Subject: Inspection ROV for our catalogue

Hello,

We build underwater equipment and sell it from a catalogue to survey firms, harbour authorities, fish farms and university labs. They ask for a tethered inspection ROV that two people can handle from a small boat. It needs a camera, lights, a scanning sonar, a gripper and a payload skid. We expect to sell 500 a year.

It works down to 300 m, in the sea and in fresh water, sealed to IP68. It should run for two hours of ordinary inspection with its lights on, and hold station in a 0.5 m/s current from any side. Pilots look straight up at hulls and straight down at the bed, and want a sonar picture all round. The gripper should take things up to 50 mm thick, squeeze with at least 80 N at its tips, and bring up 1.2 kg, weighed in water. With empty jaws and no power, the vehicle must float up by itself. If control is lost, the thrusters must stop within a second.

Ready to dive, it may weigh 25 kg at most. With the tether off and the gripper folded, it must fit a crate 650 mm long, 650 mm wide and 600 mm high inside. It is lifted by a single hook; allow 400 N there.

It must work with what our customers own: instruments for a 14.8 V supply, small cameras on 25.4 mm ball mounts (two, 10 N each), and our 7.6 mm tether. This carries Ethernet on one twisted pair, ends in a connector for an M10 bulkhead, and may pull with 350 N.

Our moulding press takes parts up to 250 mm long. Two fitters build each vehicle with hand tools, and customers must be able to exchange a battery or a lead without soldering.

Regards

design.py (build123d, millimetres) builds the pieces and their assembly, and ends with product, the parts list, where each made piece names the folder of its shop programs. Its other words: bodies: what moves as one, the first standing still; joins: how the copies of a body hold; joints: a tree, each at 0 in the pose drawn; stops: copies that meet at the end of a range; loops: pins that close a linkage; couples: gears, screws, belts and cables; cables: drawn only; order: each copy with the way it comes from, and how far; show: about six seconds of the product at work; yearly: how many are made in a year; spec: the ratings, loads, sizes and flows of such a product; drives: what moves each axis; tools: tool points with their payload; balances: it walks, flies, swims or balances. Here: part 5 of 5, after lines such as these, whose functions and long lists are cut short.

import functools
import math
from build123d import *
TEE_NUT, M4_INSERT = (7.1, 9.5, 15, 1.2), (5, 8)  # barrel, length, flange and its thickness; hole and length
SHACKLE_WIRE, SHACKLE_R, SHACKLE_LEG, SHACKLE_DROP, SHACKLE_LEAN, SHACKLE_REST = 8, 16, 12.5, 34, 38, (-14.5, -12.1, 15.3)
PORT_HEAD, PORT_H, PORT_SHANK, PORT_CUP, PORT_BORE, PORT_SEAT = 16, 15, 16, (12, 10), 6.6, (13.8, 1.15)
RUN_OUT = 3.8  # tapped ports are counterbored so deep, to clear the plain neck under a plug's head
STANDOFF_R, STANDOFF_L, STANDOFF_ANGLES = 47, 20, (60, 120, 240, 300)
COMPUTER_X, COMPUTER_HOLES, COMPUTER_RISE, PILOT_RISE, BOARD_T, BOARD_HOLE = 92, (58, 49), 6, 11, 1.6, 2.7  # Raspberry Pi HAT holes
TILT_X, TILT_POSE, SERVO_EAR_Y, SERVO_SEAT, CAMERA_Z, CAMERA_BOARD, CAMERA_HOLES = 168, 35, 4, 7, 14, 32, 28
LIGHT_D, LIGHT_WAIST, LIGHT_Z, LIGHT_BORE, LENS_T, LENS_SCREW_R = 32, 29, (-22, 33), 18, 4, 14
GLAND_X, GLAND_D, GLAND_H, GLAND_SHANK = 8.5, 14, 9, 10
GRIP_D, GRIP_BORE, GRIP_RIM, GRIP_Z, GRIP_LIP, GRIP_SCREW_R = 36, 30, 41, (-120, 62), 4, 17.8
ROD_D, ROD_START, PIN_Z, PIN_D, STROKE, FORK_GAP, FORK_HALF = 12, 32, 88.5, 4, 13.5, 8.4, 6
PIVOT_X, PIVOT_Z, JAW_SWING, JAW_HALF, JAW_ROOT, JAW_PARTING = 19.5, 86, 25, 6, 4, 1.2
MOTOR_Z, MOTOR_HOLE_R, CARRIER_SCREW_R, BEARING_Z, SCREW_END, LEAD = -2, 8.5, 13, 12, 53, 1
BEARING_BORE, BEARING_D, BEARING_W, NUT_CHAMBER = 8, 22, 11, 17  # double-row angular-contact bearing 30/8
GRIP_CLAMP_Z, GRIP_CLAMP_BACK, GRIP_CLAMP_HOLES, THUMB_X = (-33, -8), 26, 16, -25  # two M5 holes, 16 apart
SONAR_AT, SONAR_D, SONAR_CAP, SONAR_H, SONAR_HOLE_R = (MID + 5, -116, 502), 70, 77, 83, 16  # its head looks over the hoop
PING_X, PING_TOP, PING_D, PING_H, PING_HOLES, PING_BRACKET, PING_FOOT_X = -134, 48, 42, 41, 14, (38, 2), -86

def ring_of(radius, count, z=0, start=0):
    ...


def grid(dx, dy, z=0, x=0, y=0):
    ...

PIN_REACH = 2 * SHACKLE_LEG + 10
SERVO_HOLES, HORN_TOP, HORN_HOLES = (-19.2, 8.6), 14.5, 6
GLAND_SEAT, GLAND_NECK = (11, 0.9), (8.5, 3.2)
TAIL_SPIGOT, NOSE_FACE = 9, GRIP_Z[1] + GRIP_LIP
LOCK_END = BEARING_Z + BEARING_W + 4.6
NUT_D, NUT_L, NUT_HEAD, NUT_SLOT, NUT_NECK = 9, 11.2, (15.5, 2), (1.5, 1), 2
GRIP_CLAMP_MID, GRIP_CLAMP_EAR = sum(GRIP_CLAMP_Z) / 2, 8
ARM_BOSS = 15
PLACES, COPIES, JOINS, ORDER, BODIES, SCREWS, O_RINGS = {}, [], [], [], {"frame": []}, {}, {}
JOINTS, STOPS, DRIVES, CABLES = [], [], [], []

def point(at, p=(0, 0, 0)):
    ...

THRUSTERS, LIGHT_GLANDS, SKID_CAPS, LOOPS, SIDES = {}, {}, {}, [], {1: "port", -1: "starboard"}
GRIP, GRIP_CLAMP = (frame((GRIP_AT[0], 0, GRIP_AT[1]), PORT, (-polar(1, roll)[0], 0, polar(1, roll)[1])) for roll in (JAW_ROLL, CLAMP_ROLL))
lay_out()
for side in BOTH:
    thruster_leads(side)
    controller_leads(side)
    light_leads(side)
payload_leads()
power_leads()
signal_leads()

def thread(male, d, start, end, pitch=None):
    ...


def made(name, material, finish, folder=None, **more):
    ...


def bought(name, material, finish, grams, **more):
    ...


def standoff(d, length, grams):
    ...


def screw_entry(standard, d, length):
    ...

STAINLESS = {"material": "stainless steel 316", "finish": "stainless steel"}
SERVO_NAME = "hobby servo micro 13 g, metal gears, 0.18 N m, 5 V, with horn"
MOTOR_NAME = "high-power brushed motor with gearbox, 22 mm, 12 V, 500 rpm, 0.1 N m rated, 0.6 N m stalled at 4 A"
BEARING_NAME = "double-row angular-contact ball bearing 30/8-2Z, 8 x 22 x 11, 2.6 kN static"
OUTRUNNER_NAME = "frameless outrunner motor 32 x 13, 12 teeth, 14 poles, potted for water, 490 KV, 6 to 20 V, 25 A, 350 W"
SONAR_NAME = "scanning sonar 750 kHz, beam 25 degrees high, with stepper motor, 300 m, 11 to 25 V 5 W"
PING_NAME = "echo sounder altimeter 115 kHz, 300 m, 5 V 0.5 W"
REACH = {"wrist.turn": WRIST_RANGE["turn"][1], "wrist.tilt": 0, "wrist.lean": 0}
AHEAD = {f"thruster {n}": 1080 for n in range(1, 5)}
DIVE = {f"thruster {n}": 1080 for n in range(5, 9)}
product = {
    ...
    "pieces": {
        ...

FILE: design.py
        **made("Light body", "aluminium 6061-T6", "black anodised",
            threads=[thread(False, 8, (x, y, z + GLAND_NECK[1]), (x, y, z + GLAND_SHANK + 1)) for x, y, z in ring_of(GLAND_X, 2, LIGHT_Z[0], 90)]),
        **made("Light lens", "PC", "clear"),
        **made("Light gland", "aluminium 6061-T6", "#22a7c4 anodised", threads=[thread(True, 8, (0, 0, -1.9), (0, 0, -GLAND_SHANK))]),
        **made("Light saddle", "aluminium 6063-T6", "black anodised"),
        **made("Gripper body", "aluminium 6061-T6", "black anodised"),
        **made("Gripper nose", "aluminium 6061-T6", "black anodised"),
        **made("Gripper tail", "aluminium 6061-T6", "black anodised", threads=[thread(False, 10, (0, 0, GRIP_LIP - RUN_OUT), (0, 0, -TAIL_SPIGOT))]),
        **made("Motor carrier", "aluminium 6061-T6", "aluminium"),
        **made("Lead screw", "stainless steel 303", "stainless steel",
            threads=[thread(True, 8, (0, 0, BEARING_Z + BEARING_W - 1), (0, 0, LOCK_END)), thread(True, 6, (0, 0, LOCK_END + 1.5), (0, 0, SCREW_END))]),
        **made("Lock ring", "brass C360", "brass", threads=[thread(False, 8, (0, 0, 0), (0, 0, 4))]),
        **made("Drive nut", "phosphor bronze", "bronze", threads=[thread(False, 6, (0, 0, 0), (0, 0, -NUT_L)),
            thread(True, NUT_D, (0, 0, -1.2), (0, 0, -NUT_L))]),
        **made("Push rod", "aluminium 6061-T6", "#22a7c4 anodised",
            threads=[thread(False, NUT_D, (0, 0, ROD_START + NUT_NECK), (0, 0, ROD_START + NUT_L + 1.2))]),
        **made("Jaw yoke", "aluminium 6061-T6", "black anodised"),
        **made("Jaw", "PA6-GF30", "#383c48 plastic"),
        **made("Upper gripper clamp", "aluminium 6061-T6", "black anodised"),
        **made("Lower gripper clamp", "aluminium 6061-T6", "black anodised",
            threads=[thread(False, 5, (THUMB_X, 0.5, 0), (THUMB_X, GRIP_CLAMP_EAR, 0))]),
        **made("Thumbscrew", "aluminium 6061-T6", "#22a7c4 anodised", threads=[thread(True, 5, (0, 0, -2), (0, 0, -16))]),
        **made("Gripper plate", "aluminium 6061-T6", "aluminium"),
        **made("Sonar bracket", "aluminium 5052-H32", "black anodised"),
        **made("Altimeter bracket", "aluminium 5052-H32", "black anodised"),
        "Stator": bought(OUTRUNNER_NAME, "copper on silicon steel", "#2f6b4a paint", 72),
        "Magnet ring": bought(OUTRUNNER_NAME, "neodymium", "nickel", 24),
        "Bush": bought("flanged plain bush 5 x 7 x 5, flange 11, acetal with PTFE, for use under water", "POM", "dark grey plastic", 0.25),
        "Insert": {"bought": "INSERT M3x4"},
        "Port nut": bought("hexagon bulkhead nut M10, 14 across, 5 high", "aluminium 6061-T6", "#c22f35 anodised", 1.2,
            threads=[thread(False, 10, (0, 0, 0), (0, 0, 5))]),
        "Motor potting": bought("marine epoxy potting round a motor's joints and lead", "epoxy", "black plastic", 0.7),
        "Thruster potting": bought("marine epoxy potting round a 6.3 lead", "epoxy", "black plastic", 0.9),
        "Power potting": bought("marine epoxy potting round an 8 lead", "epoxy", "black plastic", 0.7),
        "Signal potting": bought("marine epoxy potting round a 4.5 lead", "epoxy", "black plastic", 1.1),
        "Gland potting": bought("marine epoxy potting in a light gland", "epoxy", "black plastic", 0.2),
        "Blind potting": bought("marine epoxy potting in an unused gland", "epoxy", "black plastic", 0.3),
        "Tether tail": bought("wet-mate bulkhead connector M10, 8 pins, with lead and dummy plug", "rubber CR", "black rubber", 45,
            threads=[thread(True, 10, (0, 0, 0), (0, 0, -PORT_SHANK))]),
        "Depth sensor": bought("depth sensor 100 bar, I2C, M10 bulkhead, 3.3 V", "aluminium 6061-T6", "#c22f35 anodised", 12,
            threads=[thread(True, 10, (0, 0, 0), (0, 0, -PORT_SHANK))]),
        "Relief valve": bought("pressure relief valve, M10 bulkhead, opens at 0.7 bar; its cap unscrews for the vacuum test", "aluminium 6061-T6",
            "#c22f35 anodised", 11, threads=[thread(True, 10, (0, 0, -1.5), (0, 0, -PORT_SHANK))]),
        "Main locking cord": bought("nylon locking cord 2 x 340 with pull tab", "PA6", "black plastic", 1.7, flexible=True),
        "Small locking cord": bought("nylon locking cord 2 x 260 with pull tab", "PA6", "black plastic", 1.4, flexible=True),
        "Clamp pad": bought("self-adhesive rubber strip 25 x 1.7", "rubber EPDM", "black rubber", 6),
        "Battery pack": bought("lithium-ion pack 2S6P, 7.4 V, 18 Ah, 133 Wh, 90 A, with protection for series use, 60 A fuse and thermistor",
            "lithium-ion cells", "#2a62b8 plastic", 620),
        "Battery plug": bought("battery plug XT90, two poles, 90 A", "pa6", "yellow plastic", 8),
        "Bullet pin": bought("4 mm bullet connector, sprung pin, 90 A, in its insulating sleeve", "brass", "black plastic", 1.3),
        "Bullet socket": bought("4 mm bullet connector, socket, 90 A, in its insulating sleeve", "brass", "black plastic", 1.2),
        "Pull strap": bought("polyester webbing 12 x 0.6, sewn to a loop of 500", "polyester", "black plastic", 3, flexible=True),
        "Front pack pad": bought("short foam end cup for a 58 mm pack", "foam", "dark grey plastic", 2),
        "Rear pack pad": bought("long foam end cup for a 58 mm pack", "foam", "dark grey plastic", 5),
        "Camera shoe": bought("self-adhesive action camera shoe", "PC", "black plastic", 7),
        "Computer": bought("Raspberry Pi 4 single-board computer, 5 V 6 W", "FR4", "green plastic", 46),
        "Tether modem": bought("two-wire Ethernet tether interface module, 7 to 28 V 2 W", "FR4", "#1d3f8f plastic", 28),
        "USB plug": bought("USB-A plug", "pa6", "black plastic", 4),
        "Sonar plug": bought("USB-A plug with screw terminals", "pa6", "black plastic", 7),
        "Ethernet plug": bought("RJ45 plug with boot", "PC", "dark grey plastic", 2.5),
        "Speed controller": bought("brushless speed controller 30 A, 7 to 26 V, reversing", "FR4", "#2a62b8 plastic", 16),
        "Controller tie": bought("cable tie 2.5 x 160, nylon, 80 N", "pa66", "black plastic", 0.4, flexible=True),
        "Light tie": bought("cable tie 2.5 x 300, nylon, 80 N", "pa66", "black plastic", 0.8, flexible=True),
        "Arm tie": bought("cable ties 3.6 x 150, nylon, 180 N", "pa66", "white plastic", 1, flexible=True),
        "Lead tie": bought("cable tie 2.5 x 100, nylon, 80 N", "pa66", "black plastic", 0.3, flexible=True),
        "Coil tie": bought("cable tie 4.8 x 120, nylon, 220 N", "pa66", "white plastic", 0.8, flexible=True),
        "Terminal strip": bought("push-in terminal strip, top entry, 12 poles, 4 mm2, 32 A", "pa6", "white plastic", 40),
        "Bus block": bought("power distribution block, 6 screws, 100 A", "brass", "black plastic", 38),
        "Instrument terminal": bought("self-adhesive push-in terminal block, two poles, with 3 A blade fuse", "pa6", "white plastic", 12),
        "Leak probe": bought("self-adhesive sponge leak probe", "foam", "white plastic", 0.5),
        "Servo case": bought(SERVO_NAME, "pa6, glass-filled", "black plastic", 12.7),
        "Servo output": bought(SERVO_NAME, "brass", "white plastic", 1.1,
            threads=[thread(False, 2, p, (p[0], p[1], HORN_TOP - 3)) for p in ring_of(HORN_HOLES, 2, HORN_TOP, 90)]),
        "Camera": bought("USB camera module 1080p, 110 degree lens, 5 V 1 W", "FR4", "dark grey plastic", 17),
        "Standoff M2.5x6": standoff(2.5, COMPUTER_RISE, 1.1),
        "Standoff M2.5x11": standoff(2.5, PILOT_RISE, 2),
        "Standoff M3x20": standoff(3, STANDOFF_L, 4.4),
        "LED module": bought("LED module with dimming driver, 1500 lm, 10 to 48 V 15 W", "aluminium 1050-H14", "#efe08a plastic", 6),
        "Reflector": bought("LED reflector 18 x 7, 135 degrees", "PC", "chrome", 1.5),
        "Gripper motor": bought(MOTOR_NAME, "steel and zinc", "steel", 75,
            threads=[thread(False, 2.5, p, (p[0], p[1], -4)) for p in ring_of(MOTOR_HOLE_R, 4)]),
        "Gripper motor shaft": bought(MOTOR_NAME, "steel C45", "steel", 2),
        "Bearing inner ring": bought(BEARING_NAME, "bearing steel 100Cr6", "steel", 5),
        "Bearing outer ring": bought(BEARING_NAME, "bearing steel 100Cr6", "steel", 15),
        "Rod bush": bought("plain sleeve bush 12 x 14 x 15, acetal with PTFE", "POM", "dark grey plastic", 0.9),
        "Rod scraper": bought("scraper and back-up ring 12 x 14.4 x 1.4", "PTFE", "white plastic", 0.15),
        "Jaw pin": {"bought": "ISO2338 4x12", **STAINLESS},
        "Ball base": bought("1 inch rubber ball on a diamond base", "aluminium A380", "black paint", 42),
        "Double ball": bought("1 inch double ball adapter", "aluminium A380", "black paint", 40),
        "Long arm cheek": bought("long double socket arm for 1 inch balls, plain cheek", "aluminium A380", "black paint", 75),
        "Long arm nut cheek": bought("long double socket arm for 1 inch balls, cheek with nut", "aluminium A380", "black paint", 78,
            threads=[thread(False, 6, (0, 0, 1), (0, 0, ARM_BOSS))]),
        "Short arm cheek": bought("double socket arm for 1 inch balls, plain cheek", "aluminium A380", "black paint", 48),
        "Short arm nut cheek": bought("double socket arm for 1 inch balls, cheek with nut", "aluminium A380", "black paint", 51,
            threads=[thread(False, 6, (0, 0, 1), (0, 0, ARM_BOSS))]),
        "Wing knob": bought("wing knob M6 x 28, stainless stud", "PA6-GF30", "black plastic", 16, threads=[thread(True, 6, (0, 0, 0), (0, 0, -28))]),
        "Sonar housing": bought(SONAR_NAME, "aluminium 6061-T6", "black anodised", 185,
            threads=[thread(False, 3, p, (p[0], p[1], 6)) for p in ring_of(SONAR_HOLE_R, 4, 0, 45)]),
        "Sonar band": bought(SONAR_NAME, "aluminium 6061-T6", "#4f7fb5 anodised", 80),
        "Sonar cap": bought(SONAR_NAME, "polyurethane", "black plastic", 115),
        "Sonar stepper": bought(SONAR_NAME, "steel", "steel", 90),
        "Sonar transducer": bought(SONAR_NAME, "piezo ceramic", "brass", 40),
        "Altimeter": bought(PING_NAME, "aluminium 6061-T6", "black anodised", 110,
            threads=[thread(False, 3, p, (p[0], p[1], -6)) for p in grid(PING_HOLES, PING_HOLES)]),
        "Altimeter face": bought(PING_NAME, "polyurethane", "#2c7fb0 plastic", 25),
        "Shackle": bought("bow shackle 8 mm, 750 kg", "stainless steel 316", "grey steel", 62,
            threads=[thread(False, 10, (-SHACKLE_LEG - 4.2, 0, -SHACKLE_DROP), (4.2 - SHACKLE_LEG, 0, -SHACKLE_DROP))]),
        "Shackle pin": bought("screw pin M10 for an 8 mm shackle", "stainless steel 316", "grey steel", 30,
            threads=[thread(True, 10, (0, 0, 12 - PIN_REACH), (0, 0, -PIN_REACH))]),
        "Tee nut M5": bought("press-in tee nut M5 x 9.5 for plastics, knurled barrel 7.1, flange 15", *STAINLESS.values(), 3,
            threads=[thread(False, 5, (0, 0, TEE_NUT[3]), (0, 0, -TEE_NUT[1]))]),
        "Insert M4": {"bought": "INSERT M4x8", **STAINLESS},
        "Clinch nut M5": {"bought": "CLINCH M5", **STAINLESS},
        "Tow washer": bought("penny washer M6 x 25", "stainless steel 316", "stainless steel", 5.8),
        "Washer M6": {"bought": "ISO7089 M6", **STAINLESS},
        "Lock nut M6": {"bought": "ISO7040 M6", **STAINLESS},
        "Nut M4": {"bought": "ISO4032 M4", **STAINLESS},
        **{name: screw_entry(*size) for name, size in SCREWS.items()},
        **{name: {"bought": f"ORING {bore}x{cord}", "material": "rubber NBR"} for name, (bore, cord) in O_RINGS.items()},
    },
    "bodies": BODIES,
    # Threads in metal take thread-locker, of a kind that spares polycarbonate; the lead screw is greased
    "joins": JOINS,
    "joints": JOINTS,
    "stops": STOPS,
    "loops": LOOPS,
    "couples": [{"follows": "lead screw", "drive": "gripper", "ratio": -360 / LEAD, "between": ["Lead screw-1", "Drive nut-1"]}],
    "drives": DRIVES,
    "tools": [{"on": "Jaw-1", "at": point(GRIP, (0, 0, PIVOT_Z + 38)), "payload_kg": 1.2}],
    "balances": True,

    # Pack rail, 14.8 V (12 to 16.8), 18 Ah, 60 A and 90 A in bursts: two 7.4 V halves in series, so that neither can charge the other, each with a
    #   60 A fuse and a plug. The 8 mm leads of 3.3 mm2 cores lie in the sea, but for 0.11 m between cap and power board, which rise 22 K at 60 A;
    #   then come the shunts, an 8.4 mm2 pair and two bus blocks. Pulling either plug isolates the vehicle. Each battery tube has a relief valve.
    #   Feed and link end in 4 mm bullets, which pass a port and its nut: either lead comes out of its caps whole, with its potted penetrators.
    #   Eight thrusters, 25 A each, which the autopilot holds to the rail's current together: a 30 A controller each, through a terminal strip
    #   and a 6.3 mm lead; sensorless, no brakes.
    #   Fused on the power board: two chains of two lights, 1 A a light, 3 A each chain; gripper, 3 A; sonar, 0.4 A on 1 A; converter and modem, 2 A.
    #   A customer's instrument has a 3 A fuse in its own terminal block, on the bus blocks' last screws.
    #   The gripper's board limits its motor to 2.3 A, and switches it off when the peaks stay over 1.9 A for 50 ms: on a grip or on the open stop.
    # 5 V rail, 3 A, from the power board's converter to the autopilot: computer and USB camera 1.4 A, tilt servo 0.7 A, altimeter 0.1 A on a
    #   resettable fuse of 0.5 A.
    # 3.3 V rail, 0.1 A, made on the autopilot: motion sensors, compass, barometer (I2C 0x77), depth sensor (0x40) and two leak probes.
    # The autopilot's pulses, timed by a crystal, drive controllers, servo, gripper and lights; the altimeter is serial, the sonar USB, and the
    #   tether carries Ethernet.
    # No two of the autopilot's sockets take the same plug, and the 5 V lead's three-pole plugs fit no socket that carries the pack's volts.
    # There is no stop button: when the pilot disarms, the tether is lost or the computer hangs, its heartbeat ends, and the autopilot's watchdog
    #   stops the pulses, and with them the thrusters, in 0.2 s.
    "cables": CABLES,
    "order": ORDER,
    "show": [
        {"move": REACH, "seconds": 1.2},
        {"move": {**DIVE, "sonar scan": 120, "camera tilt": -TILT_POSE}, "seconds": 1.4},
        {"light": True, "seconds": 0.4},
        {"move": {**AHEAD, "sonar scan": 270, "camera tilt": -TILT_POSE - 60}, "seconds": 1.4},
        {"move": {**REACH, "gripper": STROKE, "sonar scan": 360}, "seconds": 1.6},
        {"move": {**REACH, "gripper": 0, "camera tilt": 0, **{name: 0 for name in DIVE}}, "seconds": 1.6},
    ],
    "spec": {"grams": 20000, "volts": 14.8, "ip": 68, "run_hours": 2, "loads": [{"on": "Hoop-1", "newtons": 400, "way": [0, 0, 1]}]},
}
